Hello,

We build optical test benches and need an enclosed, stepper-driven linear stage to move lenses and cameras along them. We expect to take 150 a year.

The travel is 340 mm. The stage must carry 60 kg lying flat, centred on its carrier plate, at 40 mm/s. It should push 300 N at that speed and 1,500 N for short moments at a crawl. Now and then one stands upright with 10 kg on it, which must not drop when the power goes off. One full motor step should move the load 15 microns or less. Expect 500 km of travel in ten years.

Our carrier plates have four M6 holes, 75 mm apart across the travel and 50 mm along it, with a 6 mm dowel midway between the holes on each side. They must sit 78 mm above the bench. The stage is held from below by M6 slide nuts, 10 mm wide, in rows 25 mm apart. Everything has to fit in 800 x 170 x 90 mm and weigh no more than 12 kg, so that one person can lift it.

The controller is ours: two-phase, 36 V, 1.5 A a phase, counting steps. It connects through one male 9-pin D-sub and expects a normally closed limit signal at each end.

The room is clean, but people drop screws and lean on things. Dust and small parts must stay out, and 300 N on the top must not touch anything that moves. We want to grease the drive without opening the stage.

A precision machine shop will build it. Tooling may cost 8,000 euros in all, which rules out moulds, and one fitter assembles each stage with hand tools. We aim for a works cost of 1,200 euros.

Regards

# The design

**What the step and the push ask of the drive**

The step size comes first. A common stepper makes 200 steps a turn, so 15 microns a step allows at most 3 mm of travel a turn. A toothed belt on a pulley of 40 mm a turn moves 0.2 mm a step. It would need a reducer of more than 13:1, with its backlash and cost. A screw does it directly. A 5 mm lead gives 25 microns and fails; 2.5 mm gives 12.5 microns and runs at 40 / 2.5 x 60 = 960 rpm.

A plain sliding screw would be cheaper. At this lead its efficiency is about 30%, so 300 N alone takes 300 x 0.0025 / (2π x 0.3) = 0.40 N m. I estimate that a size 23 motor with 1.2 N m of holding torque pulls out at about 0.52 N m at 960 rpm on 36 V. That leaves too little for bearing drag and the ramp. A ball screw at 90% gives 2,260 N per N m. With 25 N for guides and seals, 0.2 N m of drag and 0.02 N m for a ramp of 0.1 m/s², the rated push needs 325 / 2,260 + 0.22 = 0.36 N m, or 70% of pull-out. The 1,500 N push needs 0.87 N m, against about 1.0 N m available up to 480 rpm.

I take a rolled 16 x 2.5 screw. A ground one costs more, and nothing in the brief asks for it. Its nut is rated 3,500 N dynamic, so at a constant 300 N it lasts (3,500 / 300)³ = 1,590 million turns, or about 3,970 km.

**Carrying 60 kg under a closed top**

Plain round shafts held at their ends are the cheap guide. Half the payload, 295 N, in the middle of a 12 mm shaft spanning 490 mm bends it 3.4 mm, which is no use on an optical bench. Profile rails lie on the frame along their whole length, so I buy two size 15 miniature rails, 480 mm long, with two blocks each. The rails are 75 mm apart and the blocks 80 mm apart.

The carrier's holes are also 75 mm apart, so two narrow pads above the rails can carry it, each through its own slot. The top between the slots stays shut. Each pad is 70 x 12 mm with pointed ends, and stands 3 mm above the frame.

The screw would naturally go in the middle, but the cover between the slots needs that space. It is a separate strip, because the carriage passes beneath it from side to side. As a plate with edge ribs only, it would sag about 7 mm under 300 N. A 9 mm keel makes it a T-beam 33 mm deep, with I about 50,600 mm⁴, and it then bends 0.2 mm. The keel ends 2 mm above the carriage deck.

So the screw goes under one pad, 37.5 mm off centre and 49 mm above the bench. The offset twists the carriage. At 1,500 N the worst block carries 590 / 4 for weight, 1,500 x 29 / 160 for the height of the pads above the screw, and 1,500 x 37.5 / 160 for the offset. That makes 770 N, against 5,600 N static.

The height is tight. The M6 drillings end at 64.4 mm and the 28 mm nut reaches 63 mm, so a separate nut housing has no room. The nut sits in the carriage itself, a single milled piece of 6061. Both pads and their dowel holes are cut in one set-up.

**Frame, at 150 a year**

The frame is a 6063 extrusion, 490 x 150 x 75 mm. With the strip separate, its section is open and needs only a solid die, cheaper than a hollow one. The strip and the rubber lips are extruded too. That is three dies and no moulds. The rail seats are milled. One rail lies against a shoulder; the other has 0.5 mm of side play, and is tightened as the carriage runs along it.

Two NBR lips close each 24 mm slot, and the pads push them aside. The underside has six T-slots at 25 mm pitch, all of one section for the 10 mm nuts. The far end block is notched so that slide nuts can enter them. Wider slots under the rails would save 0.3 kg, but two of the six rows would then not take these nuts. The rail screws are M3 x 10, with 4.5 mm in the frame, and their drillings end 2.2 mm above the slots; for M3 x 12 it would be 0.2 mm.

The end blocks are milled from 6061, 33 mm long, and stand 0.5 mm clear of the bench so that only the frame bears on it. Two dowels place each one.

**Holding the screw**

A matched pair of 7000 angular-contact bearings takes thrust both ways in a turned steel bush at the motor end. A needle bearing lets the far end slide: over 20 K the aluminium frame grows about 0.1 mm more than the steel screw. Both bushes can shift 0.4 mm in their blocks. Each is tightened with the carriage run up to it, so the nut sets the axis and the screw is not bent.

The motor stands on four 57.5 mm standoffs, behind a jaw coupling. The tube round the coupling keeps fingers out and also centres the motor plate on the bearing retainer.

**Ends of travel and wires**

Ramps under the carriage open a normally closed switch 1.3 mm past each end. Polyurethane buffers meet the nut at 5 mm. The 3.7 mm between them means that the controller must brake at 0.04² / (2 x 0.0037) = 0.22 m/s² or more when a switch opens, faster than the normal ramp.

No wire moves. The far switch's pair lies in a duct on the floor under a rubber cord. Both pairs cross the drive block and enter a small milled housing beneath the coupling tube. There a passive board joins them and the motor leads to the D-sub.

**Assembly and service**

Rails and the far switch go in first. The carriage, with screw and nut already in it, then runs on from the end. The near switch, outer lips, end blocks, bushes, coupling, motor and junction board follow. The fixed bush has to be tightened before the retainer covers its screws. The switches are set from above under power, and the strip and the port plugs go on last. Four screws release the strip again.

Grease goes in through plugged 15 mm side ports. At the far end of travel the nut's nipple lines up with one of them.

**Check against the brief**

- Travel 340 mm, full step 12.5 microns: met.
- 60 kg flat: met on the guides, 770 N of 5,600 N at the worst block under peak push and about 1,100 N in a stall.
- 40 mm/s with 300 N, and 1,500 N at a crawl: to be tested. The torque estimate assumes a 7 mH winding; at 10 mH the reserve at full speed is nearly gone. The motor is ordered to 7 mH and its curve must be measured before release.
- 10 kg upright without power: missed. There is no brake. The load and carriage turn the screw back with about 0.04 N m, against an estimated 0.2 N m of drag. A falling load can hurt, so before release the motor needs a spring-applied brake that holds without this drag. It uses some of the 89 mm of length left, and the D-sub's two free pins for an output of the controller that the brief does not name.
- 500 km: met at 300 N by the screw's 3,970 km and by the guides: even 500 N a block, against 270 N and a light preload, gives (4,600 / 500)³ x 50 = 38,900 km. At 1,500 N the screw lasts only 32 km, so the buyer must say how far it pushes that hard; beyond about 25 km it needs a nut of higher rating. Lips and screw bearings are to be tested.
- Carrier plate pattern and 78 mm height: met, M6 at 75 x 50 mm, a 6 mm dowel hole midway in each pad, and pad tops at 75 + 3 = 78 mm.
- M6 slide nuts, 10 mm wide, in rows 25 mm apart: met by slots 10.5 mm wide in all six rows, 12.5, 37.5 and 62.5 mm to each side of the middle. The side slots are shut at both ends by the blocks.
- 800 x 170 x 90 mm: met, 711 x 153 x 81 mm over motor, side plugs and motor plate, without the controller's cable plug and the brake, which must stay within the 89 mm. From the D-sub's flange, 30 mm of the width is left for the plug; whether a hood that short can be used is a question for the buyer.
- 12 kg: to be weighed. As drawn it is about 10.8 kg, so 1.2 kg remains for the brake and the strips along the lips.
- Controller, D-sub and limit signals: met for the motor, wound for 1.5 A, and the normally closed switches, on a male DE-9. Whether the controller can stop at 0.22 m/s² and also release a brake must be asked.
- 300 N on top: met on the metal, missed on the rubber lips, which a finger can press down onto the carriage. The strip bends 0.2 mm, and about 0.1 mm more if pressed at its edge, of 2 mm clearance. Before release thin metal strips, screwed on along the slots, must narrow them to less than the 12 mm of a test finger; that takes pads 10 mm wide and lips that bend down. How such a lip folds into the 5.5 mm beside a pad without reaching the carriage, 11 mm below the frame's top, has to be tried. The strips must then be pressed with 300 N.
- Dust and dropped parts: to be tested, above all where the lips part at the points of the pads.
- Greasing while closed: met, nipple and port both lie 70 mm from the frame's far end.
- Tooling of 8,000 euros and works cost of 1,200 euros: not costed. The solid die, rolled screw, direct drive and bought rails serve them, but dies, parts and hours must be priced before release.
- One fitter with hand tools: to be tested on the first stages.

The changes named above are not yet in the model: it still has the 12 mm pads and lips that bend up, and it lacks the brake with its wiring and the metal strips along the slots.

Three weak spots remain. Carrier screws must not reach more than 12 mm into the pad above the nut, where as little as 0.4 mm of metal lies below the drilling. Its end must be milled flat, as a common drill's 1.5 mm point would break through. The connector housing opens from below, so the stage must come off its base. In a full stall the buffers take about 2,300 N, and the carriage has only 7.5 mm to go before it strikes the end block; at 8.3 MPa they may give no more than that on 44.5 mm, so a TPU hard enough must be chosen and their squeeze measured.

design.py (build123d, millimetres) builds the pieces and their assembly, and ends with product, the parts list, where each made piece names the folder of its shop programs. Its other words: bodies: what moves as one, the first standing still; joins: how the copies of a body hold; joints: a tree, each at 0 in the pose drawn; couples: gears, screws, belts and cables; followers: pushed along until they touch; cables: drawn only; order: each copy with the way it comes from, and how far; show: about six seconds of the product at work; bends: pressed aside as the other moves; carries: the load of its use; yearly: how many are made in a year; spec: the ratings, loads, sizes and flows of such a product; drives: what moves each axis; tools: tool points with their payload; unit: two parts of one bought reducer or screw. Part 1 of 2:

FILE: design.py
"""Enclosed ball-screw stage, 150 x 75 section: a stepper turns a ball screw, which moves a carriage on two rails; its two pads rise through lip-sealed slots."""
import math

from build123d import *

# x = 0 is the drive end of the profile.

# ---- The axis
TRAVEL = 340
LEAD = 2.5
OVERRUN = 5  # from each end of travel to its buffer
TRACK = 37.5  # slots, rails and pads lie this far to each side
AXIS_Y, AXIS_Z = -TRACK, 49  # screw and motor
CARRIAGE_X = -381
LEAD_IN = 0.5
PITCH = {2: 0.4, 3: 0.5, 4: 0.7, 5: 0.8, 6: 1}
CLEAR = {2: 2.4, 3: 3.4, 4: 4.5, 5: 5.5, 6: 6.6}
COUNTERBORE = {3: 6, 4: 7.5, 5: 9.5, 6: 12}
REAM_STOCK, REAM_ROOM = 0.2, 0.5
COUNTERSINK = 2.24  # x d, ISO 10642

# ---- Profile
END_ROOM = 75  # from the profile's end to the pad's middle at the end of travel
LENGTH, WIDTH, HEIGHT, CORNER = TRAVEL + 2 * END_ROOM, 150, 75, 4
T_PITCH, T_MOUTH, T_LIP, T_WIDTH, T_DEPTH = 25, 6.5, 2.5, 10.5, 5  # T-slots for M6 slide nuts
SIDE_SLOT_Z = HEIGHT - 10.5
LINE_Z, LINE_DEPTH = (22, AXIS_Z), 0.4
SLOT_W = 24
FLOOR_Z, ROOF_Z, WALL, SLOT_BACK = 12, 66, 4, 10.5
WALL_Z = (36.5, 42, 48, 52)  # the side wall thins between these heights
RAIL_Z, SHOULDER_W, SHOULDER_H, SEAT_EDGE = 16, 4, 2.5, 1  # milled seat of a rail, and the shoulder outside it
RAIL_FLOAT = 0.5  # the idle rail's shoulder is milled back, so that the carriage sets this rail parallel to the other
DUCT_Y, DUCT_W, DUCT_H, DUCT_WALL, DUCT_BEAD = -16, 4, 6.5, 2, 3  # open duct on the floor for the far switch's wires
CORD_D, CORD_L, CORD_END = 4.5, 400, 5  # rubber cord that snaps under the beads of the duct's fins
BEAD_D, BEAD_NECK, BEAD_IN, BEAD_Z = 3.4, 2, 2.4, 70.5  # groove for a lip
PORT_Y, PORT_LOW, PORT_HIGH = 68.5, 12.5, 56
PORT_DEPTH = 15
BLOCK_SCREWS = [(-PORT_Y, PORT_LOW), (PORT_Y, PORT_LOW), (PORT_Y, 30)]
SUNK_SCREW = (-PORT_Y, PORT_HIGH)
BLOCK_DOWELS = [(-69.5, 21.5), (69.5, 21.5)]  # pressed into the profile: one enters a hole of the block, the other a slot
DOWEL_D, DOWEL_L, DOWEL_HOLE, DOWEL_FIT, DOWEL_MOUTH, DOWEL_SLOT = 4, 16, 8.5, 0.02, 0.6, 2
DOWEL_TIGHT, DOWEL_SLIP = DOWEL_D - DOWEL_FIT, DOWEL_D + 0.03
PLUG_X, PLUG_HOLE, PLUG_D, PLUG_DISH = 70, 15, 17.5, 11
PLUG_SQUEEZE = 0.6

# ---- Centre strip: a T-beam of its own, under which the carriage passes; 300 N at mid-span bends it 0.2
STRIP_W = 2 * TRACK - SLOT_W
STRIP_T, STRIP_RIM, KEEL_W, KEEL_Z, KEEL_R, KEEL_PLAY = 4.5, 7, 9, 42, 1.5, 0.2
STRIP_SCREWS = [(0, 47), (0, 57)]
STRIP_DOWELS = [(a * (KEEL_W / 2 + KEEL_PLAY + DOWEL_D / 2), HEIGHT - STRIP_T - DOWEL_D / 2) for a in (-1, 1)]  # it is laid on them from above

# ---- Lips
STOP_L = 5  # a boss of the end block closes each end of each slot
STOP_H, STOP_PLAY = 8, 0.4
LIP_LEG, LIP_PROUD, LIP_ROOT_Z, LIP_RIDGE_Z = 1.5, 0.5, 67.5, 72.3
LIP_ROOT_T, LIP_TIP_T, BEAD_PLAY = 1.3, 1.1, 0.2
LIP_SQUEEZE = 0.3  # of the neck in its groove, of the tips on each other, and of each end on its stop
LIP_L = LENGTH - 2 * STOP_L + 2 * LIP_SQUEEZE

# ---- End blocks
BLOCK_L, BLOCK_EDGE = 33, 2.5
NOTCH_D, NOTCH_X = 66, 16.5
BLOCK_LIFT = 0.5  # the blocks stand clear of the bench, so that only the profile's milled underside bears
BLOCK_SEAT, SUNK_SEAT = 27.5, 12  # metal under the screw heads
POCKET_Y, POCKET_Z, POCKET_DEPTH, POCKET_R = (8, 61), (10, 63), 28, 9
NUT_WAY_PLAY = 0.5  # the far block has a way for slide nuts into each T-slot of the underside
NUT_WAYS = [a * TRACK + b * T_PITCH for a in (-1, 1) for b in (-1, 0, 1)]
WAY_Y, WAY_Z, GROOVE_Z, GROOVE_W, GROOVE_DEPTH = -52.5, 13, 14.5, 9, 11  # hole and groove for the switch wires
SLEEVE_D, SLEEVE_BORE, SLEEVE_L, SLEEVE_HOLE = 10, 8, 7.6, 9.5  # silicone sleeve in that hole; the switches' plug passes through it

# ---- Guides: size 15 miniature rails with two blocks each, to the sizes of MGN15C
RAIL_L, RAIL_W, RAIL_H, RAIL_PITCH, RAIL_HOLE, RAIL_SEAT, RAIL_THREAD = LENGTH - 10, 15, 10, 40, 3.5, 5.5, 5.3
RUNNER_L, RUNNER_BODY, RUNNER_W, RUNNER_GAP, GUIDE_H, RUNNER_HOLES, RUNNER_THREAD = 42, 27, 32, 4, 16, (20, 25), 4
RUNNER_X = 40  # from the pad's middle

# ---- Carriage: one piece, so that both pads and their dowel holes are cut in one set-up
PAD_L, PAD_W, PAD_TOP, PAD_STRAIGHT, PAD_TIP_R = 70, 12, 78, 48, 1.5
PAD_HOLES, PAD_THREAD, PAD_DOWEL_D, PAD_DOWEL_DEPTH = 50, 12, 6, 10
TOWER_L, TOWER_W, TOWER_TOP = 52, 46, 64  # holds the ball nut
DECK_L, DECK_W, DECK_T, DECK_SEAT = 110, 2 * TRACK + TOWER_W, 8, 2.5  # DECK_SEAT: metal under the screw heads
DECK_Z = RAIL_Z + GUIDE_H
DECK_TOP = DECK_Z + DECK_T
NOSE_X, NOSE_W, RAMP_H, RAMP_ANGLE = 62.5, 20, 4, 30  # the ramp under each nose works a limit switch
RIB_W, RIB_H = 3, 3  # datum ribs for the guide blocks
RIB_Y = TRACK - RUNNER_W / 2
NUT_D, NUT_L, NUT_SCREW_X, WIPER_D, WIPER_T, TROUGH_D = 28, 50, 15, 21, 3, 29.5  # the trough clears the nut on its way in, and the buffers
NIPPLE_X = PLUG_X - END_ROOM  # at the far end of travel the nipple lies on the axis of its port

# ---- Screw and its supports
SCREW_D, SCREW_L, SHOULDER_X = 16, LENGTH + 78, 0.5
SEAT_D, SEAT_L, THREAD_L, TIP_D, TIP_L, JOURNAL_D, JOURNAL_L = 10, 21, 13, 8, 18, 12, 28
HOLD_KEY, HOLD_DEPTH = 5, 5.5  # hexagon socket in the far journal, which holds the screw while its lock nut is turned
TIP_X = SHOULDER_X + SEAT_L + THREAD_L + TIP_L
FLANGE_D, FLANGE_T = 62, 6
SPIGOT_D, BUSH_L, BUSH_PCD = 35, 23, 45
BUSH_FLOAT = 0.4  # each bush is tightened with the carriage run up to it, so that the nut sets the screw's axis
BUSH_BORE = SPIGOT_D + 2 * BUSH_FLOAT
FLANGE_HOLE, FLANGE_SEAT = 7, 2.5
BEARING_D, BEARING_W, BEARING_STOP_D = 26, 8, 22  # matched 7000 pair, back to back: clamping the rings face to face gives the preload ground into them
RELIEF_D, RELIEF_W = 26.6, 1.1  # at the bottom of the ground seat, so that the outer ring lies flat on its shoulder
SPACER_D, SPACER_L = 14, 4
WASHER_D, WASHER_T = 16, 2  # keeps the lock nut clear of the thread's end
SHIM_BORE, SHIM_T = 19, 0.5  # picked at assembly so that the retainer nips the outer rings by 0.02 to 0.05
FLANGE_X = NOTCH_X + FLANGE_T
BUSH_PROUD = BUSH_L - FLANGE_X  # both bushes stand this far into the profile
BEARING_X = SHOULDER_X + SPACER_L
FLOAT_L, FLOAT_W, FLOAT_R, FLOAT_T, FLOAT_SEAT = 29, 45, 6.5, 10, 4.5
FLOAT_POCKET = FLOAT_L - FLOAT_T - BUSH_PROUD  # from the far block's inner face to the flange
NEEDLE_D, NEEDLE_W, NEEDLE_END, SEAL_W, FLOAT_END_D, FLOAT_END = 18, 12, 20.5, 3, 14, 27.5  # HK1212 and its seal
NEEDLE_SEAT = NEEDLE_D - 0.02  # ground to N6
BUFFER_D, BUFFER_BORE, BUFFER_SEAT = 26, 18, 3
BARB_D, BARB_L, BARB_ROOT_D = 25.4, 0.8, 26.2  # the seat widens behind its mouth, which bites into the buffer
BUFFER_L = END_ROOM - OVERRUN - NUT_L / 2 - BUSH_PROUD + BUFFER_SEAT

# ---- Motor mount
RETAINER_D, RETAINER_T, RETAINER_NOTCH = 52, 2.5, 12
RETAINER_SPIGOT, RETAINER_SCREW_R, RETAINER_SCREW_ANGLE = 2, 21.5, 20
RETAINER_X = FLANGE_X + RETAINER_T
RETAINER_PILOT = FLANGE_X - BEARING_X - 2 * BEARING_W - SHIM_T
PLATE_X, PLATE_T, PLATE_W, PLATE_R, LEG_W, LEG_Z = 80, 8, 64, 5, 18, 6
MOTOR_X = PLATE_X + PLATE_T
STANDOFF_D, STANDOFF_R = 8, 27
STANDOFF_L = PLATE_X - FLANGE_X
STANDOFF_BORE, BOLT_SUNK = 4.5, 5
TUBE_D = 40
TUBE_BORE, TUBE_SUNK, TUBE_PLAY = 34, 5, 0.05
TUBE_GAP = 0.3  # to the retainer's face; the other end stands on the floor of its seat, which holds it square, so that it centres the motor plate
TUBE_X = RETAINER_X + TUBE_GAP
TUBE_L = PLATE_X + TUBE_SUNK - TUBE_X
TUBE_HOLES, TUBE_HOLE_D, TUBE_HOLE_X = 8, 3, 77
LOCK_X, LOCK_U = 82.5, -8.5  # set screw that holds the tube on that floor
MOTOR_D, MOTOR_L, MOTOR_SQUARE, MOTOR_FLANGE, MOTOR_CAP_D, MOTOR_CAP_L = 56.4, 100, 57, 5, 55.4, 18
MOTOR_BLEND = 2.5
MOTOR_HOLES, MOTOR_PILOT, MOTOR_SHAFT_D, MOTOR_SHAFT_L = 47.14, 38.1, 6.35, 20.6  # NEMA 23
HUB_D, HUB_L, JAW_GAP, SPIDER_T = 30, 13.5, 1.5, 10
CLAMP_R, CLAMP_Z, CLAMP_SEAT = 10, 6, 4
LEAD_D, OUTLET_X, OUTLET_ANGLE, OUTLET_D, OUTLET_H, OUTLET_BORE = 1.3, 12, 20, 7, 2, 3.4  # the leads leave the can's underside behind the flange
LEAD_RUN = 36.5  # from the axis, where they pass under the motor plate

# ---- Connector housing
HOUSING_Y, HOUSING_Z, HOUSING_GAP, LID_T = (-62.5, -42.5), (9, 38), 0.5, 3
HOUSING_L = PLATE_X - BLOCK_L - HOUSING_GAP
HOUSING_X = PLATE_X - HOUSING_L / 2
SADDLE_R = TUBE_D / 2 + 0.25
ROOM_L, ROOM_Y, ROOM_TOP, ROOM_R = 33, (-59.5, -50.4), 31.5, 3.2
HOUSING_SCREW, HOUSING_SEAT, HOUSING_DOWEL = (-59, 34.5), 4.5, (-46.5, 23)
LID_SCREW_X, LID_SCREW_Y = 18.3, -59
WIRE_NOTCH_L, WIRE_NOTCH_W, WIRE_NOTCH_TOP = HOUSING_L - ROOM_L + 4 * ROOM_R, 8, 18.5  # for the switch wires
GRIP_X, GRIP_W, GRIP_D, GRIP_BORE, GRIP_L = 11.25, 6, 6.6, 3.2, 7.5  # open notch for the motor leads, in which the lid clamps their grommet
DSUB_L, DSUB_H, DSUB_T, DSUB_JACKS, DSUB_BACK, DSUB_CUT = 30.8, 12.5, 0.8, 25, 4.5, (19.6, 21)  # DE-9
DSUB_Z = HOUSING_Z[0] + DSUB_H / 2
DSUB_PINS = [((n - 2) * 2.77, 1.42) for n in range(5)] + [((n - 1.5) * 2.77, -1.42) for n in range(4)]
BOARD_L, BOARD_LOW, BOARD_HIGH, BOARD_T, BOARD_R, BOARD_HOLE = 29, -5.25, 15.75, 1.6, 1, 1  # about the middle of the DE-9
BOARD_Y = HOUSING_Y[0] + DSUB_BACK
MOTOR_SOCKET, SWITCH_SOCKET = (1, 9), (11.2, -0.5)  # on the board
PH, GH = (11.9, 6, 5.5, 2), (8.25, 4.1, 4.25, 1.25)  # JST sockets: width, depth, height, pitch
PLUG_GRIP = 0.04  # of a lead's plug in its socket

# ---- Limit switches
SWITCH_X, SWITCH_UP, SWITCH_L, SWITCH_W, SWITCH_H, SWITCH_HOLES, SWITCH_PINS = 22, 8.5, 12.8, 5.8, 6.5, 6.5, 5.08
PIVOT, ROLLER, ROLLER_D = (-5.5, 6), (6.5, 12.1), 4.8  # from the middle of the switch's holes
BRACKET_L, BRACKET_T, BRACKET_R, BRACKET_BACK, BRACKET_TOE, BRACKET_H = 38, 1.5, 1.5, -7.5, 6, 12.5
BRACKET_SCREW_X, BRACKET_SLOT = 13, 3
SWITCH_Y = BRACKET_BACK + BRACKET_T + SWITCH_W / 2

BOTH = (-1, 1)
UP = (Align.CENTER, Align.CENTER, Align.MIN)
DOWN = (Align.CENTER, Align.CENTER, Align.MAX)
X, Y, Z = Vector(1, 0, 0), Vector(0, 1, 0), Vector(0, 0, 1)


def facing(point, way, x_dir=None):
    """The place at a point whose z points the given way."""
    return Plane(origin=point, x_dir=x_dir or (Y if abs(way.X) > 0.9 else X), z_dir=way).location


def circle_of(radius, count, start=0, about=(0, 0)):
    turns = [math.radians(start + n * 360 / count) for n in range(count)]
    return [(about[0] + radius * math.cos(a), about[1] + radius * math.sin(a)) for a in turns]


AXIS = (AXIS_Y, AXIS_Z)
BUSH_SCREWS = circle_of(BUSH_PCD / 2, 4, 45, AXIS)
STANDOFFS = circle_of(STANDOFF_R, 4, 0, AXIS)
MOTOR_SCREWS = [(AXIS_Y + a * MOTOR_HOLES / 2, AXIS_Z + b * MOTOR_HOLES / 2) for a in BOTH for b in BOTH]
RAIL_SCREWS = int(RAIL_L // RAIL_PITCH)
RAIL_HOLES = [(n - (RAIL_SCREWS - 1) / 2) * RAIL_PITCH for n in range(RAIL_SCREWS)]
RUNNERS = [(b * RUNNER_X, a * TRACK) for a in BOTH for b in BOTH]
RUNNER_TAPS = [(a * RUNNER_HOLES[0] / 2, b * RUNNER_HOLES[1] / 2) for a in BOTH for b in BOTH]
DECK_SCREWS = [(x + u, y + v) for x, y in RUNNERS for u, v in RUNNER_TAPS]


def drill(points, out, d, depth, mouth=0):
    """Holes from the points into a face that looks the way out; mouth: the diameter of a 90 degree countersink."""
    with Locations(*[facing(p, out) for p in points]):
        Cylinder(d / 2, depth, align=DOWN, mode=Mode.SUBTRACT)
        if mouth:
            Cone(d / 2, mouth / 2, (mouth - d) / 2, align=DOWN, mode=Mode.SUBTRACT)


def tap(points, out, size, depth):
    """Blind metric threads, drilled two pitches deeper."""
    drill(points, out, size, depth)
    drill(points, out, size - PITCH[size], depth + 2 * PITCH[size])


def ream(points, out, d, depth):
    """Blind dowel holes with a lead-in, drilled a little deeper."""
    drill(points, out, d, depth, round(d) + DOWEL_MOUTH)
    drill(points, out, round(d) - REAM_STOCK, depth + REAM_ROOM)


def half_section(points):
    """A turned piece's section (radius, z), for revolve."""
    with BuildSketch(Plane.XZ) as section:
        Polygon(*points, align=None)
    return section.sketch


# ---------------------------------------------------------------- frame


def bead_groove(wall, inward):
    """Cuts the keyhole groove for a lip into the slot wall at y = wall."""
    with Locations((wall + inward * BEAD_IN, BEAD_Z)):
        Circle(BEAD_D / 2, mode=Mode.SUBTRACT)
    with Locations((wall + inward * BEAD_IN / 2, BEAD_Z)):
        Rectangle(BEAD_IN, BEAD_NECK, mode=Mode.SUBTRACT)


def profile_section(stock=0):
    """An open section, from a solid die. stock: what the die leaves on the rails' seats and shoulders."""
    side, foot = WIDTH / 2, (Align.CENTER, Align.MIN)
    inner, shoulder = TRACK - RAIL_W / 2 - SEAT_EDGE, TRACK + RAIL_W / 2
    with BuildSketch(Plane.YZ) as section:
        Rectangle(side, HEIGHT, align=Align.MIN)
        chamfer(section.vertices().group_by(Axis.X)[-1], CORNER)
        # The room for the carriage, with a rail's seat on its floor
        Polygon((0, FLOOR_Z), (inner, FLOOR_Z), (inner, RAIL_Z + stock), (shoulder - stock, RAIL_Z + stock), (shoulder - stock, RAIL_Z + SHOULDER_H),
                (shoulder + SHOULDER_W, RAIL_Z + SHOULDER_H), (shoulder + SHOULDER_W, FLOOR_Z), (side - SLOT_BACK, FLOOR_Z),
                (side - SLOT_BACK, WALL_Z[0]), (side - WALL, WALL_Z[1]), (side - WALL, WALL_Z[2]), (side - SLOT_BACK, WALL_Z[3]), (side - SLOT_BACK, ROOF_Z),
                (TRACK + SLOT_W / 2, ROOF_Z), (TRACK + SLOT_W / 2, HEIGHT), (0, HEIGHT), align=None, mode=Mode.SUBTRACT)
        fillet([v for v in section.vertices() if inner - 0.01 < v.X < side - 0.01 and FLOOR_Z - 0.01 < v.Y < ROOF_Z + 0.01 and (v.Y < FLOOR_Z + 0.01 or v.X > side - SLOT_BACK - 0.01)], 1)
        bead_groove(TRACK + SLOT_W / 2, 1)
        # T-slots below and in the side
        with Locations(Pos(TRACK - T_PITCH, 0), Pos(TRACK, 0), Pos(TRACK + T_PITCH, 0), Pos(side, SIDE_SLOT_Z) * Rot(0, 0, 90)):
            Rectangle(T_MOUTH, T_LIP, align=foot, mode=Mode.SUBTRACT)
            with Locations((0, T_LIP)):
                RectangleRounded(T_WIDTH, T_DEPTH, 0.5, align=foot, mode=Mode.SUBTRACT)
        with Locations(*[(side, z) for z in LINE_Z]):
            RegularPolygon(LINE_DEPTH, 4, mode=Mode.SUBTRACT)
        mirror(about=Plane.YZ)
        # The two fins of the wire duct
        with Locations(*[(DUCT_Y + a * (DUCT_W + DUCT_WALL) / 2, FLOOR_Z) for a in BOTH]):
            Rectangle(DUCT_WALL, DUCT_H, align=foot)
            with Locations((0, DUCT_H)):
                Circle(DUCT_BEAD / 2)
        fillet([v for v in section.vertices() if abs(v.X - DUCT_Y) < DUCT_W / 2 + DUCT_WALL + 0.01 and abs(v.Y - FLOOR_Z) < 0.01], 0.5)
    return section.sketch


PLUG_SPOTS = [a * (LENGTH / 2 - PLUG_X) for a in BOTH]
RAIL_SPOTS = [(x, a * TRACK, RAIL_Z) for a in BOTH for x in RAIL_HOLES]
BRACKET_SPOTS = [(a * (LENGTH / 2 - SWITCH_X) + b * BRACKET_SCREW_X, 0, FLOOR_Z) for a in BOTH for b in BOTH]
BRACKET_THREAD = 6


def make_profile():
    with BuildPart() as profile:
        extrude(profile_section(), LENGTH / 2, both=True)
        with Locations((0, TRACK + RAIL_W / 2, RAIL_Z)):
            Box(LENGTH, RAIL_FLOAT, SHOULDER_H, align=(Align.CENTER, Align.MIN, Align.MIN), mode=Mode.SUBTRACT)
        for a in BOTH:
            tap([(a * LENGTH / 2, y, z) for y, z in BLOCK_SCREWS + [SUNK_SCREW]], a * X, 4, PORT_DEPTH)
            ream([(a * LENGTH / 2, y, z) for y, z in BLOCK_DOWELS], a * X, DOWEL_TIGHT, DOWEL_HOLE)
            # Ports for greasing the nut and oiling the rails
            drill([(x, a * WIDTH / 2, AXIS_Z) for x in PLUG_SPOTS], a * Y, PLUG_HOLE, SLOT_BACK + 1)
        tap(RAIL_SPOTS, Z, 3, RAIL_THREAD)
        tap(BRACKET_SPOTS, Z, 3, BRACKET_THREAD)
    return profile.part


def strip_section():
    with BuildSketch(Plane.YZ) as section:
        with Locations((0, HEIGHT)):
            Rectangle(STRIP_W, STRIP_T, align=(Align.CENTER, Align.MAX))
            Rectangle(KEEL_W, HEIGHT - KEEL_Z, align=(Align.CENTER, Align.MAX))
            with GridLocations(STRIP_W - STRIP_RIM, 0, 2, 1):
                Rectangle(STRIP_RIM, HEIGHT - ROOF_Z, align=(Align.CENTER, Align.MAX))
        fillet([v for v in section.vertices() if abs(v.X) < STRIP_W / 2 - 0.01 and v.Y < HEIGHT - 0.01], KEEL_R)
        for a in BOTH:
            bead_groove(a * STRIP_W / 2, -a)
    return section.sketch


def make_centre_strip():
    """Milled to the profile's length, never over it. With its four screws out it lifts off upward, lips and all, and lays the switches and rails open."""
    with BuildPart() as strip:
        extrude(strip_section(), LENGTH / 2, both=True)
        for a in BOTH:
            tap([(a * LENGTH / 2, y, z) for y, z in STRIP_SCREWS], a * X, 4, PORT_DEPTH)
    return strip.part


def lip_section():
    """About the middle of its slot: a leg on the slot's wall with a bead behind it, and a flap that rises to the ridge.
    The pad bends the flap up and aside wherever it stands; it is drawn straight, as extruded"""
    wall, leg, tip = SLOT_W / 2, SLOT_W / 2 - LIP_LEG, -LIP_SQUEEZE / 2
    with BuildSketch(Plane.YZ) as section:
        Polygon((tip, LIP_RIDGE_Z - LIP_TIP_T), (leg, LIP_ROOT_Z - LIP_ROOT_T), (wall, LIP_ROOT_Z - LIP_ROOT_T), (wall, HEIGHT + LIP_PROUD), (leg, HEIGHT + LIP_PROUD),
                (leg, LIP_ROOT_Z), (tip, LIP_RIDGE_Z), align=None)
        fillet(section.vertices().group_by(Axis.Y)[-1], 0.6)
        with Locations((wall + BEAD_IN, BEAD_Z)):
            Circle((BEAD_D - BEAD_PLAY) / 2)
        with Locations((wall + BEAD_IN / 2, BEAD_Z)):
            Rectangle(BEAD_IN, BEAD_NECK + LIP_SQUEEZE)
    return section.sketch


def make_lip():
    with BuildPart() as lip:
        extrude(lip_section(), LIP_L / 2, both=True)
    return lip.part


def block_outline():
    with BuildSketch(Plane.YZ) as outline:
        with Locations((0, HEIGHT / 2)):
            Rectangle(WIDTH, HEIGHT)
        chamfer(outline.vertices(), CORNER)
        Rectangle(WIDTH, 2 * BLOCK_LIFT, mode=Mode.SUBTRACT)
    return outline.sketch


STOP_W = SLOT_W - 2 * STOP_PLAY


def end_block(out):
    """What both blocks share. The inner face is x = 0, and the block lies toward out."""
    with BuildPart() as block:
        extrude(block_outline(), BLOCK_L, dir=out * X)
        chamfer(block.faces().sort_by(Axis.X)[-1 if out > 0 else 0].edges(), BLOCK_EDGE)
        with BuildSketch(Plane.YZ):
            with Locations(*[(a * TRACK, HEIGHT - STOP_H / 2) for a in BOTH]):
                Rectangle(STOP_W, STOP_H)
        extrude(amount=-out * STOP_L)
        with BuildSketch(Plane.YZ):
            with Locations((POCKET_Y[0], POCKET_Z[0])):
                RectangleRounded(POCKET_Y[1] - POCKET_Y[0], POCKET_Z[1] - POCKET_Z[0], POCKET_R, align=Align.MIN)
        extrude(amount=out * POCKET_DEPTH, mode=Mode.SUBTRACT)
        # Hole and slot for the profile's dowels, and the dowels that carry the centre strip
        ream([(0, *BLOCK_DOWELS[0])], -out * X, DOWEL_SLIP, DOWEL_HOLE)
        with BuildSketch(Plane.YZ):
            with Locations(BLOCK_DOWELS[1]):
                SlotCenterToCenter(DOWEL_SLOT, DOWEL_SLIP)
        extrude(amount=out * DOWEL_HOLE, mode=Mode.SUBTRACT)
        chamfer([e for e in block.edges(Select.LAST) if abs(e.center().X) < 0.01], (DOWEL_D + DOWEL_MOUTH - DOWEL_SLIP) / 2)
        ream([(0, y, z) for y, z in STRIP_DOWELS], -out * X, DOWEL_TIGHT, DOWEL_HOLE)
        drill([(0, y, z) for y, z in BLOCK_SCREWS + STRIP_SCREWS + [SUNK_SCREW]], -out * X, CLEAR[4], BLOCK_L)
        drill([(out * BLOCK_L, y, z) for y, z in BLOCK_SCREWS + STRIP_SCREWS], out * X, COUNTERBORE[4], BLOCK_L - BLOCK_SEAT)
        drill([(0, *AXIS)], -out * X, BUSH_BORE, BLOCK_L)
    return block.part


BUSH_THREAD = 11.6


def make_drive_block():
    with BuildPart() as block:
        add(end_block(1))
        drill([(BLOCK_L, *AXIS)], X, NOTCH_D, BLOCK_L - NOTCH_X)
        drill([(NOTCH_X, *AXIS)], X, BUSH_BORE, NOTCH_X, BUSH_BORE + 2 * LEAD_IN)
        tap([(NOTCH_X, y, z) for y, z in BUSH_SCREWS], X, 6, BUSH_THREAD)
        # This screw lies behind the bush's flange
        drill([(BLOCK_L, *SUNK_SCREW)], X, COUNTERBORE[4], BLOCK_L - SUNK_SEAT)
        # Groove and hole for the switch wires
        with BuildSketch(Plane.YZ):
            with Locations((WAY_Y / 2, GROOVE_Z)):
                SlotCenterToCenter(-WAY_Y, GROOVE_W)
        extrude(amount=GROOVE_DEPTH, mode=Mode.SUBTRACT)
        drill([(0, WAY_Y, WAY_Z)], -X, SLEEVE_HOLE, BLOCK_L)
    return block.part


FLOAT_HOLE, FLOAT_THREAD = 5 + 2 * BUSH_FLOAT, 13.5


def make_far_block():
    """Carries the floating bush in its outer face, and lets the slide nuts in underneath"""
    with BuildPart() as block:
        add(end_block(-1))
        with BuildSketch(Plane.YZ.offset(-FLOAT_POCKET)):
            with Locations(AXIS):
                RectangleRounded(FLOAT_W + 2 * BUSH_FLOAT, FLOAT_W + 2 * BUSH_FLOAT, FLOAT_R + BUSH_FLOAT)
        extrude(amount=-BLOCK_L, mode=Mode.SUBTRACT)
        drill([(-FLOAT_POCKET, *AXIS)], -X, BUSH_BORE, FLOAT_POCKET, BUSH_BORE + 2 * LEAD_IN)
        tap([(-FLOAT_POCKET, y, z) for y, z in BUSH_SCREWS], -X, 5, FLOAT_THREAD)
        drill([(-BLOCK_L, *SUNK_SCREW)], -X, COUNTERBORE[4], BLOCK_L - BLOCK_SEAT)
        for y in NUT_WAYS:
            with Locations((-BLOCK_L / 2, y, 0)):
                Box(BLOCK_L, T_WIDTH + 2 * NUT_WAY_PLAY, T_LIP + T_DEPTH, align=UP, mode=Mode.SUBTRACT)
    return block.part


# ---------------------------------------------------------------- carriage


def pad_outline(y, z):
    """Straight sides, then flanks that run to a rounded point, which parts the lips."""
    run, half = PAD_L / 2 - PAD_TIP_R - PAD_STRAIGHT / 2, PAD_W / 2
    flank = math.atan2(half, run) - math.asin(PAD_TIP_R / math.hypot(half, run))
    point = PAD_STRAIGHT / 2 + half / math.tan(flank)
    with BuildSketch(Plane(origin=(0, y, z))) as outline:
        Polygon((-point, 0), (-PAD_STRAIGHT / 2, -half), (PAD_STRAIGHT / 2, -half), (point, 0), (PAD_STRAIGHT / 2, half), (-PAD_STRAIGHT / 2, half), align=None)
        fillet([v for v in outline.vertices() if abs(v.Y) < 0.01], PAD_TIP_R)
    return outline.sketch


def deck_outline():
    half = [(DECK_L / 2, -DECK_W / 2), (NOSE_X, -NOSE_W / 2), (NOSE_X, NOSE_W / 2), (DECK_L / 2, DECK_W / 2)]
    with BuildSketch(Plane.XY.offset(DECK_Z)) as outline:
        Polygon(*half, *[(-x, -y) for x, y in half], align=None)
    return outline.sketch


def ramp_x(z):
    """Where the ramp under a nose passes the height z."""
    return NOSE_X - (DECK_Z + RAMP_H - z) / math.tan(math.radians(RAMP_ANGLE))


PAD_SCREWS, PAD_DRILL = [(b * PAD_HOLES / 2, a * TRACK, PAD_TOP) for a in BOTH for b in BOTH], PAD_THREAD + 1.6
PAD_DOWELS = [(0, a * TRACK, PAD_TOP) for a in BOTH]
TOWER_Y = AXIS_Y - TOWER_W / 2
NUT_PORTS = [(x, TOWER_Y, AXIS_Z) for x in (-NUT_SCREW_X, NIPPLE_X, NUT_SCREW_X)]


def make_carriage():
    """A deck on four guide blocks, with a tower for the ball nut under the near pad and a fin under the far one."""
    low = DECK_Z - RIB_H
    with BuildPart() as carriage:
        extrude(deck_outline(), DECK_T)
        with Locations(*[(0, a * (RIB_Y - RIB_W / 2), DECK_Z) for a in BOTH]):
            Box(2 * ramp_x(DECK_Z), RIB_W, RIB_H, align=DOWN)
        with BuildSketch(Plane.XZ):
            Polygon((ramp_x(low), low), (NOSE_X, low), (NOSE_X, DECK_Z + RAMP_H), align=None)
            mirror(about=Plane.YZ)
        extrude(amount=DECK_W / 2, both=True, mode=Mode.SUBTRACT)
        with Locations((0, AXIS_Y, DECK_TOP)):
            Box(TOWER_L, TOWER_W, TOWER_TOP - DECK_TOP, align=UP)
        extrude(pad_outline(-TRACK, TOWER_TOP), PAD_TOP - TOWER_TOP)
        extrude(pad_outline(TRACK, DECK_TOP), PAD_TOP - DECK_TOP)
        chamfer(carriage.edges().group_by(Axis.Z)[-1], LEAD_IN)
        # Payload face: two M6 and a 6 H7 dowel hole in each pad
        drill(PAD_SCREWS, Z, 6, PAD_THREAD)
        drill(PAD_SCREWS, Z, 6 - PITCH[6], PAD_DRILL)
        ream(PAD_DOWELS, Z, PAD_DOWEL_D, PAD_DOWEL_DEPTH)
        # Seat of the nut, with threads for its set screw, nipple and stud
        for a in BOTH:
            drill([(a * TOWER_L / 2, *AXIS)], a * X, NUT_D, TOWER_L / 2, NUT_D + 2 * LEAD_IN)
            drill([(a * NOSE_X, *AXIS)], a * X, TROUGH_D, NOSE_X - TOWER_L / 2)
        drill(NUT_PORTS, -Y, 6, TOWER_W / 2 - NUT_D / 4)
        # Screws into the guide blocks
        drill([(x, y, DECK_TOP) for x, y in DECK_SCREWS], Z, CLEAR[3], DECK_T)
        drill([(x, y, DECK_TOP) for x, y in DECK_SCREWS], Z, COUNTERBORE[3], DECK_T - DECK_SEAT)
    return carriage.part


# ---------------------------------------------------------------- screw supports and motor mount

SPIGOT_R = SPIGOT_D / 2
BEARING_FLOOR = BEARING_X + BUSH_PROUD
RELIEF_TOP = BEARING_FLOOR + RELIEF_W
RETAINER_SCREWS = circle_of(RETAINER_SCREW_R, 4, RETAINER_SCREW_ANGLE)
BARB = [(BARB_ROOT_D / 2, BUFFER_SEAT), (BARB_D / 2, BARB_L), (BARB_D / 2, LEAD_IN), (BARB_D / 2 + LEAD_IN, 0)]


def make_fixed_bush():
    """z = 0 is its inner end."""
    c, flange = LEAD_IN, BUSH_L - FLANGE_T
    with BuildPart() as bush:
        revolve(half_section([(SPIGOT_R - c, 0), (SPIGOT_R, c), (SPIGOT_R, flange), (FLANGE_D / 2, flange), (FLANGE_D / 2, BUSH_L - c),
                              (FLANGE_D / 2 - c, BUSH_L), (BEARING_D / 2 + c, BUSH_L), (BEARING_D / 2, BUSH_L - c), (BEARING_D / 2, RELIEF_TOP),
                              (RELIEF_D / 2, RELIEF_TOP), (RELIEF_D / 2, BEARING_FLOOR),
                              (BEARING_STOP_D / 2, BEARING_FLOOR), (BEARING_STOP_D / 2, BUFFER_SEAT), *BARB]))
        screws = [(x, y, BUSH_L) for x, y in circle_of(BUSH_PCD / 2, 4, 45)]
        drill(screws, Z, FLANGE_HOLE, FLANGE_T)
        drill(screws, Z, COUNTERBORE[6], FLANGE_T - FLANGE_SEAT)
        drill([(x, y, BUSH_L) for x, y in circle_of(STANDOFF_R, 4)], Z, 4, FLANGE_T)
        drill([(x, y, BUSH_L) for x, y in RETAINER_SCREWS], Z, 3, FLANGE_T)
    return bush.part


def make_floating_bush():
    """z = 0 is its inner end; the outer end is closed"""
    c, flange = LEAD_IN, FLOAT_L - FLOAT_T
    with BuildPart() as bush:
        revolve(half_section([(SPIGOT_R - c, 0), (SPIGOT_R, c), (SPIGOT_R, flange), (0, flange), (0, BUFFER_SEAT), *BARB]))
        with BuildSketch(Plane.XY.offset(flange)):
            RectangleRounded(FLOAT_W, FLOAT_W, FLOAT_R)
        extrude(amount=FLOAT_T)
        drill([(0, 0, BUFFER_SEAT)], -Z, NEEDLE_SEAT, NEEDLE_END - BUFFER_SEAT, NEEDLE_SEAT + 2 * c)
        drill([(0, 0, 0)], -Z, FLOAT_END_D, FLOAT_END)
        screws = [(x, y, FLOAT_L) for x, y in circle_of(BUSH_PCD / 2, 4, 45)]
        drill(screws, Z, FLOAT_HOLE, FLOAT_T)
        drill(screws, Z, COUNTERBORE[5], FLOAT_T - FLOAT_SEAT)
    return bush.part


SPACER_BORE, SPACER_EDGE = SEAT_D + 0.1, 0.3


def make_spacer():
    with BuildPart() as spacer:
        Cylinder(SPACER_D / 2, SPACER_L, align=UP)
        chamfer(spacer.edges().filter_by(GeomType.CIRCLE).sort_by(Axis.Z)[-1], SPACER_EDGE)
        drill([(0, 0, SPACER_L)], Z, SPACER_BORE, SPACER_L, SPACER_BORE + 2 * SPACER_EDGE)
    return spacer.part


def make_buffer():
    with BuildPart() as buffer:
        with BuildSketch():
            Circle(BUFFER_D / 2)
            Circle(BUFFER_BORE / 2, mode=Mode.SUBTRACT)
        extrude(amount=BUFFER_L)
    return buffer.part


RETAINER_PILOT_R, RETAINER_SPIGOT_R, RETAINER_EDGE = (BEARING_D - TUBE_PLAY) / 2, (TUBE_BORE - TUBE_PLAY) / 2, 0.3


def make_bearing_retainer():
    """Its pilot clamps the outer rings through the shim; the spigot on the other side centres the coupling tube. The standoffs pass through its notches."""
    c, top = RETAINER_EDGE, RETAINER_T + RETAINER_SPIGOT
    with BuildPart() as retainer:
        revolve(half_section([(BEARING_STOP_D / 2, -RETAINER_PILOT), (RETAINER_PILOT_R - c, -RETAINER_PILOT), (RETAINER_PILOT_R, c - RETAINER_PILOT), (RETAINER_PILOT_R, 0),
                              (RETAINER_D / 2, 0), (RETAINER_D / 2, RETAINER_T), (RETAINER_SPIGOT_R, RETAINER_T), (RETAINER_SPIGOT_R, top - c),
                              (RETAINER_SPIGOT_R - c, top), (BEARING_STOP_D / 2, top)]))
        drill([(x, y, RETAINER_T) for x, y in circle_of(STANDOFF_R, 4)], Z, RETAINER_NOTCH, RETAINER_T)
        drill([(x, y, RETAINER_T) for x, y in RETAINER_SCREWS], Z, CLEAR[3], RETAINER_T, 3 * COUNTERSINK)
    return retainer.part


TUBE_R = (TUBE_D - TUBE_PLAY) / 2


def make_coupling_tube():
    with BuildPart() as tube:
        Cylinder(TUBE_R, TUBE_L, align=UP)
        chamfer(tube.edges().filter_by(GeomType.CIRCLE).sort_by(Axis.Z)[-1], LEAD_IN)
        drill([(0, 0, 0)], -Z, TUBE_BORE, TUBE_L, TUBE_BORE + 2 * LEAD_IN)
        with Locations((0, 0, TUBE_HOLE_X - TUBE_X)):
            with PolarLocations(TUBE_R, TUBE_HOLES, start_angle=180 / TUBE_HOLES):
                Cylinder(TUBE_HOLE_D / 2, TUBE_R, rotation=(0, 90, 0), mode=Mode.SUBTRACT)
    return tube.part


STANDOFF_EDGE = 0.3


def make_standoff():
    with BuildPart() as standoff:
        Cylinder(STANDOFF_D / 2, STANDOFF_L, align=UP)
        chamfer(standoff.edges().filter_by(GeomType.CIRCLE), STANDOFF_EDGE)
        drill([(0, 0, 0)], -Z, STANDOFF_BORE, STANDOFF_L)
    return standoff.part


def plate_outline():
    near, low = AXIS_Y - PLATE_W / 2, AXIS_Z - PLATE_W / 2
    with BuildSketch(Plane.YZ) as outline:
        with Locations(AXIS):
            RectangleRounded(PLATE_W, PLATE_W, PLATE_R)
        # The leg that carries the connector housing
        with Locations((near, LEG_Z)):
            Rectangle(LEG_W, AXIS_Z - LEG_Z, align=Align.MIN)
        fillet(outline.vertices().sort_by_distance((near + LEG_W, low))[0], 4.5)
        fillet(outline.vertices().group_by(Axis.Y)[0], 1.5)
    return outline.sketch


LOCK_THREAD, SMALL_DOWEL_D, SMALL_DOWEL_L, SMALL_DOWEL_HOLE = 17, 3, 8, 4.2
PILOT_BORE, PILOT_EDGE = MOTOR_PILOT + 0.03, 0.3


def make_motor_plate():
    """x = 0 lies on the standoffs; the other face is the NEMA 23 seat."""
    with BuildPart() as plate:
        extrude(plate_outline(), PLATE_T)
        drill([(PLATE_T, *AXIS)], X, PILOT_BORE, PLATE_T, PILOT_BORE + 2 * PILOT_EDGE)
        drill([(0, *AXIS)], -X, TUBE_D, TUBE_SUNK, TUBE_D + 2 * LEAD_IN)
        drill([(PLATE_T, y, z) for y, z in MOTOR_SCREWS], X, 4, PLATE_T)
        drill([(PLATE_T, y, z) for y, z in STANDOFFS], X, CLEAR[4], PLATE_T)
        drill([(PLATE_T, y, z) for y, z in STANDOFFS], X, COUNTERBORE[4], BOLT_SUNK)
        drill([(LOCK_X - PLATE_X, AXIS_Y + LOCK_U, AXIS_Z + PLATE_W / 2)], Z, 3, LOCK_THREAD)
        # Screw and dowel for the connector housing
        drill([(PLATE_T, *HOUSING_SCREW)], X, CLEAR[3], PLATE_T)
        drill([(PLATE_T, *HOUSING_SCREW)], X, COUNTERBORE[3], PLATE_T - HOUSING_SEAT)
        ream([(0, *HOUSING_DOWEL)], -X, SMALL_DOWEL_D - DOWEL_FIT, SMALL_DOWEL_HOLE)
    return plate.part


LID_SCREWS = [(a * LID_SCREW_X, LID_SCREW_Y) for a in BOTH]
HOUSING_THREAD = 6.5


def make_connector_housing():
    """Open below: the DE-9, its board and both plugged leads slide up into it as one."""
    end, (near, far), (low, top) = HOUSING_L / 2, HOUSING_Y, HOUSING_Z
    with BuildPart() as housing:
        with BuildSketch(Plane.YZ):
            with Locations((near, low)):
                Rectangle(far - near, top - low, align=Align.MIN)
            with Locations(AXIS):
                Circle(SADDLE_R, mode=Mode.SUBTRACT)
        extrude(amount=end, both=True)
        with BuildSketch(Plane.XY.offset(low)):
            with Locations((0, sum(ROOM_Y) / 2)):
                RectangleRounded(ROOM_L, ROOM_Y[1] - ROOM_Y[0], ROOM_R)
        extrude(amount=ROOM_TOP - low, mode=Mode.SUBTRACT)
        # Window for the DE-9
        with Locations((0, (near + ROOM_Y[0]) / 2, low)):
            Box(DSUB_CUT[0], ROOM_Y[0] - near, DSUB_CUT[1] - low, align=UP, mode=Mode.SUBTRACT)
        drill([(a * DSUB_JACKS / 2, near, DSUB_Z) for a in BOTH], -Y, 3, ROOM_Y[0] - near + 1)
        tap([(x, y, low) for x, y in LID_SCREWS], -Z, 3, HOUSING_THREAD)
        # Ways for the switch wires and the motor leads, screw and dowel to the plate
        with BuildSketch(Plane.XY.offset(low)):
            with Locations((-end, WAY_Y)):
                RectangleRounded(WIRE_NOTCH_L, WIRE_NOTCH_W, ROOM_R)
        extrude(amount=WIRE_NOTCH_TOP - low, mode=Mode.SUBTRACT)
        with Locations((GRIP_X, far, low)):
            Box(GRIP_W, far - ROOM_Y[1] + ROOM_R, GRIP_W, align=(Align.CENTER, Align.MAX, Align.MIN), mode=Mode.SUBTRACT)
        tap([(end, *HOUSING_SCREW)], X, 3, HOUSING_THREAD)
        ream([(end, *HOUSING_DOWEL)], X, SMALL_DOWEL_D + DOWEL_FIT, SMALL_DOWEL_HOLE)
    return housing.part


LID_L, LID_W, LID_R = HOUSING_L - 0.4, HOUSING_Y[1] - HOUSING_Y[0], 1
LID_HOLES = [(x, y - sum(HOUSING_Y) / 2) for x, y in LID_SCREWS]


def make_housing_lid():
    with BuildPart() as lid:
        with BuildSketch():
            RectangleRounded(LID_L, LID_W, LID_R)
            with Locations(*LID_HOLES):
                Circle(CLEAR[3] / 2, mode=Mode.SUBTRACT)
        extrude(amount=LID_T)
    return lid.part


def make_switch_bracket():
    """Slots in its foot set where the switch trips; they are reached from above, under power, before the centre strip goes on."""
    with BuildPart() as bracket:
        with BuildSketch(Plane.YZ) as section:
            Polygon((BRACKET_BACK, 0), (BRACKET_TOE, 0), (BRACKET_TOE, BRACKET_T), (BRACKET_BACK + BRACKET_T, BRACKET_T),
                    (BRACKET_BACK + BRACKET_T, BRACKET_H), (BRACKET_BACK, BRACKET_H), align=None)
            fillet(section.vertices().sort_by_distance((BRACKET_BACK + BRACKET_T, BRACKET_T))[0], BRACKET_R)
            fillet(section.vertices().sort_by_distance((BRACKET_BACK, 0))[0], BRACKET_R + BRACKET_T)
        extrude(amount=BRACKET_L / 2, both=True)
        with BuildSketch():
            with GridLocations(2 * BRACKET_SCREW_X, 0, 2, 1):
                SlotCenterToCenter(BRACKET_SLOT, CLEAR[3])
        extrude(amount=BRACKET_T, mode=Mode.SUBTRACT)
        with BuildSketch(Plane.XZ.offset(-BRACKET_BACK)):
            with Locations(*[(a * SWITCH_HOLES / 2, SWITCH_UP) for a in BOTH]):
                Circle(CLEAR[2] / 2)
        extrude(amount=-BRACKET_T, mode=Mode.SUBTRACT)
    return bracket.part


def make_junction_board():
    """Passive: it joins the pins of the DE-9 to the motor's and the switches' sockets"""
    with BuildPart() as board:
        with BuildSketch():
            with Locations((0, (BOARD_LOW + BOARD_HIGH) / 2)):
                RectangleRounded(BOARD_L, BOARD_HIGH - BOARD_LOW, BOARD_R)
            with Locations(*DSUB_PINS):
                Circle(BOARD_HOLE / 2, mode=Mode.SUBTRACT)
        extrude(amount=BOARD_T)
    return board.part


# ---------------------------------------------------------------- bought units


OUTLET = Vector(math.sin(math.radians(OUTLET_ANGLE)), -math.cos(math.radians(OUTLET_ANGLE)), 0)


def make_motor():
    """Size 23 round stepper: flange, can and end cap, with the stator and its end windings inside. z = 0 is the mounting face."""
    r, cap, cap_r, shaft = MOTOR_D / 2, MOTOR_L - MOTOR_CAP_L, MOTOR_CAP_D / 2, MOTOR_SHAFT_D / 2 + 0.03
    with BuildPart() as motor:
        revolve(half_section([(shaft, -1.6), (MOTOR_PILOT / 2 - 0.3, -1.6), (MOTOR_PILOT / 2, -1.3), (MOTOR_PILOT / 2, 0), (r, 0),
                              (r, cap - 0.4), (r - 0.4, cap), (cap_r, cap), (cap_r, MOTOR_L - 0.8), (cap_r - 0.8, MOTOR_L), (0, MOTOR_L),
                              (0, MOTOR_L - 4), (shaft, MOTOR_L - 4), (shaft, MOTOR_L - 12), (25, MOTOR_L - 12), (25, cap - 4), (23, cap - 4), (23, cap + 3), (17, cap + 3),
                              (17, cap - 4), (15.1, cap - 4), (15.1, 18), (17, 18), (17, 11), (23, 11), (23, 18), (25, 18), (25, 8), (shaft, 8)]))
        with BuildSketch():
            RectangleRounded(MOTOR_SQUARE, MOTOR_SQUARE, (MOTOR_SQUARE - MOTOR_HOLES) / 2)
            Circle(MOTOR_PILOT / 2, mode=Mode.SUBTRACT)
            with GridLocations(MOTOR_HOLES, MOTOR_HOLES, 2, 2):
                Circle(CLEAR[4] / 2, mode=Mode.SUBTRACT)
        extrude(amount=MOTOR_FLANGE)
        # The can blends into the flange's corners
        with BuildPart():
            with BuildSketch(Plane.XZ):
                with Locations((r - 1, MOTOR_FLANGE)):
                    Rectangle(MOTOR_BLEND + 1, MOTOR_BLEND, align=Align.MIN)
                with Locations((r + MOTOR_BLEND, MOTOR_FLANGE + MOTOR_BLEND)):
                    Circle(MOTOR_BLEND, mode=Mode.SUBTRACT)
            revolve()
            Box(MOTOR_SQUARE, MOTOR_SQUARE, MOTOR_L, align=UP, mode=Mode.INTERSECT)
            with GridLocations(MOTOR_HOLES, MOTOR_HOLES, 2, 2):
                Cylinder(COUNTERBORE[4] / 2, MOTOR_L, align=UP, mode=Mode.SUBTRACT)
        # Grommet of the leads
        outlet = OUTLET * (r + OUTLET_H) + Z * OUTLET_X
        with Locations(facing(outlet, OUTLET, Z)):
            Cylinder(OUTLET_D / 2, OUTLET_H + 1, align=DOWN)
            Cylinder(OUTLET_BORE / 2, OUTLET_H + 4, align=DOWN, mode=Mode.SUBTRACT)
    return motor.part


def make_motor_rotor():
    """Shaft with three magnet stacks."""
    with BuildPart() as rotor:
        with Locations((0, 0, -MOTOR_SHAFT_L)):
            Cylinder(MOTOR_SHAFT_D / 2, MOTOR_SHAFT_L + MOTOR_L - 4.05, align=UP)
        chamfer(rotor.edges().filter_by(GeomType.CIRCLE).sort_by(Axis.Z)[0], LEAD_IN)
        with Locations(*[(0, 0, 18 + 20.5 * n) for n in range(3)]):
            Cylinder(15, 19, align=UP)
        with Locations((0, 0, 8.05)):
            Cylinder(5, 12, align=UP)
    return rotor.part


def make_ball_screw():
    """z = 0 is the shoulder behind the fixed bearings."""
    c, thread, tip = LEAD_IN, SEAT_L + THREAD_L, SEAT_L + THREAD_L + TIP_L
    end = tip - SCREW_L
    with BuildPart() as screw:
        revolve(half_section([(0, end), (JOURNAL_D / 2 - 1, end), (JOURNAL_D / 2, end + 2), (JOURNAL_D / 2, end + JOURNAL_L), (SCREW_D / 2 - 1, end + JOURNAL_L),
                              (SCREW_D / 2, end + JOURNAL_L + 1), (SCREW_D / 2, -1), (SCREW_D / 2 - 1, 0), (SEAT_D / 2, 0), (SEAT_D / 2, thread - c), (SEAT_D / 2 - c, thread),
                              (TIP_D / 2, thread), (TIP_D / 2, tip - c), (TIP_D / 2 - c, tip), (0, tip)]))
        extrude(hex_socket(end + HOLD_DEPTH, HOLD_KEY, HOLD_DEPTH), HOLD_DEPTH, mode=Mode.SUBTRACT)
    return screw.part


STUD_TIP_D, STUD_TIP_L, STUD_L = 4, 3, 12

def make_ball_nut():
    """Along x, with a seat for a wiper in each end, a grease hole and a hole for the stud."""
    r = NUT_D / 2 - 0.005
    with BuildPart() as nut:
        Cylinder(r, NUT_L, rotation=(0, 90, 0))
        chamfer(nut.edges().filter_by(GeomType.CIRCLE), LEAD_IN)
        drill([(NUT_L / 2, 0, 0)], X, SCREW_D + 0.06, NUT_L)
        for a in BOTH:
            drill([(a * NUT_L / 2, 0, 0)], a * X, WIPER_D, WIPER_T)
        drill([(NIPPLE_X, -r, 0)], -Y, 2, r)
        drill([(NUT_SCREW_X, -r, 0)], -Y, STUD_TIP_D, STUD_TIP_L + 0.5)
    return nut.part


def ring(bore, outside, width):
    with BuildPart() as piece:
        with BuildSketch():
            Circle(outside / 2)
            Circle(bore / 2, mode=Mode.SUBTRACT)
        extrude(amount=width)
    return piece.part


def make_nut_wiper():
    return ring(SCREW_D + 0.1, WIPER_D + 0.08, WIPER_T)


def make_lead_sleeve():
    return ring(SLEEVE_BORE, SLEEVE_D, SLEEVE_L)


def make_lead_grommet():
    return ring(GRIP_BORE, GRIP_D, GRIP_L)


def make_duct_cord():
    with BuildPart() as cord:
        Cylinder(CORD_D / 2, CORD_L, align=UP)
    return cord.part


def make_bearing_shim():
    """DIN 988"""
    return ring(SHIM_BORE, BEARING_D - 0.1, SHIM_T)


def make_nut_washer():
    """DIN 988"""
    return ring(SEAT_D + 0.1, WASHER_D, WASHER_T)


def rail_section(play=0):
    """With a ball groove in each flank."""
    with BuildSketch(Plane.YZ) as section:
        Rectangle(RAIL_W + 2 * play, RAIL_H + play, align=(Align.CENTER, Align.MIN))
        chamfer(section.vertices(), LEAD_IN)
        with Locations(*[(a * (RAIL_W + 1) / 2, RAIL_H - 2.7) for a in BOTH]):
            Circle(1.6 - play, mode=Mode.SUBTRACT)
    return section.sketch


def make_guide_rail():
    with BuildPart() as rail:
        extrude(rail_section(), RAIL_L / 2, both=True)
        drill([(x, 0, RAIL_H) for x in RAIL_HOLES], Z, RAIL_HOLE, RAIL_H)
        drill([(x, 0, RAIL_H) for x in RAIL_HOLES], Z, COUNTERBORE[3], RAIL_H - RAIL_SEAT)
    return rail.part


def make_guide_block():
    """Steel body between two sealed end caps; z = 0 is the rail's foot."""
    with BuildPart() as runner:
        with Locations((0, 0, RUNNER_GAP)):
            Box(RUNNER_BODY, RUNNER_W, GUIDE_H - RUNNER_GAP, align=UP)
            chamfer(runner.edges().filter_by(Axis.X), LEAD_IN)
            Box(RUNNER_L, RUNNER_W - 1.2, GUIDE_H - RUNNER_GAP - 0.6, align=UP)
        extrude(rail_section(0.03), RUNNER_L, both=True, mode=Mode.SUBTRACT)
        drill([(x, y, GUIDE_H) for x, y in RUNNER_TAPS], Z, 3, RUNNER_THREAD)
        drill([(x, y, GUIDE_H) for x, y in RUNNER_TAPS], Z, 3 - PITCH[3], RUNNER_THREAD + 1)
    return runner.part


def make_bearing_outer():
    """Outer ring with its balls and two seals. z = 0 is its back, where the high shoulder takes the thrust."""
    r, w = BEARING_D / 2, BEARING_W
    with BuildPart() as outer:
        revolve(half_section([(11, 0), (r - 0.3, 0), (r, 0.3), (r, w - 0.3), (r - 0.3, w), (11.6, w), (11.6, w - 0.4), (7.3, w - 0.4), (7.3, w - 1.1), (11.2, w - 1.1),
                              (11.2, w / 2 + 0.3), (10.4, w / 2 + 0.3), (10.4, 1.1), (7.3, 1.1), (7.3, 0.4), (11, 0.4)]))
        with Locations((0, 0, w / 2)):
            with PolarLocations(9, 9):
                Sphere(2.38)
    return outer.part


def make_bearing_inner():
    with BuildPart() as inner:
        add(ring(SEAT_D, 14.5, BEARING_W))
        with Locations((0, 0, BEARING_W / 2)):
            Torus(9, 2.41, mode=Mode.SUBTRACT)
    return inner.part


def make_needle_bearing():
    """Drawn cup with its needles."""
    with BuildPart() as bearing:
        add(ring(JOURNAL_D + 1, NEEDLE_D, NEEDLE_W))
        with Locations((0, 0, NEEDLE_W / 2)):
            Cylinder(JOURNAL_D / 2 + 1.9, NEEDLE_W - 2, mode=Mode.SUBTRACT)
            with PolarLocations(JOURNAL_D / 2 + 1.02, 14, start_angle=5):
                Cylinder(1, NEEDLE_W - 2.6)
    return bearing.part


def make_shaft_seal():
    r, shaft = NEEDLE_D / 2, JOURNAL_D / 2
    with BuildPart() as seal:
        revolve(half_section([(shaft, 0.3), (shaft + 0.7, 0.3), (shaft + 1.3, SEAL_W - 1), (r - 0.9, SEAL_W - 1), (r - 0.9, 0), (r, 0), (r, SEAL_W), (shaft + 0.7, SEAL_W), (shaft, 0.9)]))
    return seal.part


def hub(bore):
    """Clamping hub of the jaw coupling: z = 0 is its back, the slit lies on +x."""
    with BuildPart() as piece:
        Cylinder(HUB_D / 2, HUB_L, align=UP)
        with Locations(*[Pos(0, 0, HUB_L) * Rot(0, 0, a - 22.5) for a in (90, 270)]):
            Cylinder(HUB_D / 2, JAW_GAP + SPIDER_T, arc_size=45, align=(Align.MIN, Align.MIN, Align.MIN))
        drill([(0, 0, HUB_L + JAW_GAP + SPIDER_T)], Z, 14, JAW_GAP + SPIDER_T)
        drill([(0, 0, 0)], -Z, bore, HUB_L, bore + 2 * LEAD_IN)
        Box(HUB_D / 2, 1, HUB_L, align=(Align.MIN, Align.CENTER, Align.MIN), mode=Mode.SUBTRACT)
        drill([(CLAMP_R, HUB_D / 2, CLAMP_Z)], Y, 3, HUB_D)
        drill([(CLAMP_R, HUB_D / 2, CLAMP_Z)], Y, CLEAR[3], HUB_D / 2)
        drill([(CLAMP_R, HUB_D / 2, CLAMP_Z)], Y, COUNTERBORE[3], HUB_D / 2 - CLAMP_SEAT)
    return piece.part


def make_screw_hub():
    return hub(TIP_D)


def make_motor_hub():
    return hub(MOTOR_SHAFT_D)


def make_spider():
    with BuildPart() as spider:
        Cylinder(7, SPIDER_T, align=UP)
        with Locations(*[Rot(0, 0, 22.5 + 90 * n) for n in range(4)]):
            Cylinder(HUB_D / 2 - 0.2, SPIDER_T, arc_size=45, align=(Align.MIN, Align.MIN, Align.MIN))
        drill([(0, 0, 0)], -Z, 9, SPIDER_T)
    return spider.part


def make_limit_switch():
    """Subminiature snap switch about the middle of its holes, with three solder lugs and two ears for the lever."""
    with BuildPart() as switch:
        with Locations((0, 0, -1.5)):
            Box(SWITCH_L, SWITCH_W, SWITCH_H, align=UP)
            with GridLocations(SWITCH_PINS, 0, 3, 1):
                Box(0.9, 0.5, 3, align=DOWN)
        with Locations(*[(PIVOT[0], a * (SWITCH_W - 0.8) / 2, PIVOT[1]) for a in BOTH]):
            Box(1.8, 0.8, 2.2)
        with Locations((PIVOT[0], 0, PIVOT[1])):
            Cylinder(0.35, SWITCH_W, rotation=(90, 0, 0))
        drill([(a * SWITCH_HOLES / 2, SWITCH_W / 2, 0) for a in BOTH], Y, 2.1, SWITCH_W)
    return switch.part


def make_switch_lever():
    with BuildPart() as lever:
        with BuildSketch(Plane.XZ):
            Polygon((PIVOT[0], PIVOT[1] + 0.4), (ROLLER[0], ROLLER[1] - 2), (ROLLER[0], ROLLER[1] - 1.6), (PIVOT[0], PIVOT[1] + 0.8), align=None)
            with Locations(PIVOT):
                Circle(0.85)
                Circle(0.38, mode=Mode.SUBTRACT)
            with Locations(ROLLER):
                Circle(ROLLER_D / 2)
        extrude(amount=SWITCH_W / 2 - 0.85, both=True)
    return lever.part


def d_shape(width, height, radius):
    with BuildSketch() as shape:
        Trapezoid(width, height, 80, rotation=180)
        fillet(shape.vertices(), radius)
    return shape.sketch


def make_connector():
    """Male DE-9 with straight solder pins. z = 0 is the back of its flange."""
    with BuildPart() as plug:
        with BuildSketch():
            RectangleRounded(DSUB_L, DSUB_H, 1)
            with GridLocations(DSUB_JACKS, 0, 2, 1):
                Circle(1.6, mode=Mode.SUBTRACT)
        extrude(amount=DSUB_T)
        extrude(d_shape(18.8, 9.2, 2.8), DSUB_T + 6, dir=Z)
        extrude(d_shape(17.8, 8.3, 2.4).moved(Pos(0, 0, DSUB_T)), 6, dir=Z, mode=Mode.SUBTRACT)
        extrude(d_shape(19.2, 10.7, 2.5), DSUB_BACK, dir=-Z)
        # Earthing dimples in the shell
        with Locations(*[((n - 1.5) * 3.2, 5.6, DSUB_T + 3) for n in range(4)]):
            Sphere(1.3, mode=Mode.SUBTRACT)
        with Locations(*DSUB_PINS):
            Cylinder(0.5, DSUB_T + 5.3, align=UP)
            Cylinder(0.35, DSUB_BACK + BOARD_T + 1, align=DOWN)
    return plug.part


def make_jack_screw():
    with BuildPart() as jack:
        with BuildSketch():
            RegularPolygon(4.75 / 2, 6, major_radius=False)
        extrude(amount=5)
        Cylinder(1.5, 4, align=DOWN)
        drill([(0, 0, 5)], Z, 2.8, 4)
    return jack.part


def socket(width, depth, height, pitch):
    """Side-entry socket on z = 0, open to +x, with a keyway in its roof."""
    with BuildPart() as shell:
        Box(depth, width, height, align=UP)
        with Locations((1, 0, height / 2)):
            Box(depth, 3 * pitch + 2.4, height - 1.4, mode=Mode.SUBTRACT)
        with Locations((1, 0, height)):
            Box(depth, pitch, 2, mode=Mode.SUBTRACT)
    return shell.part
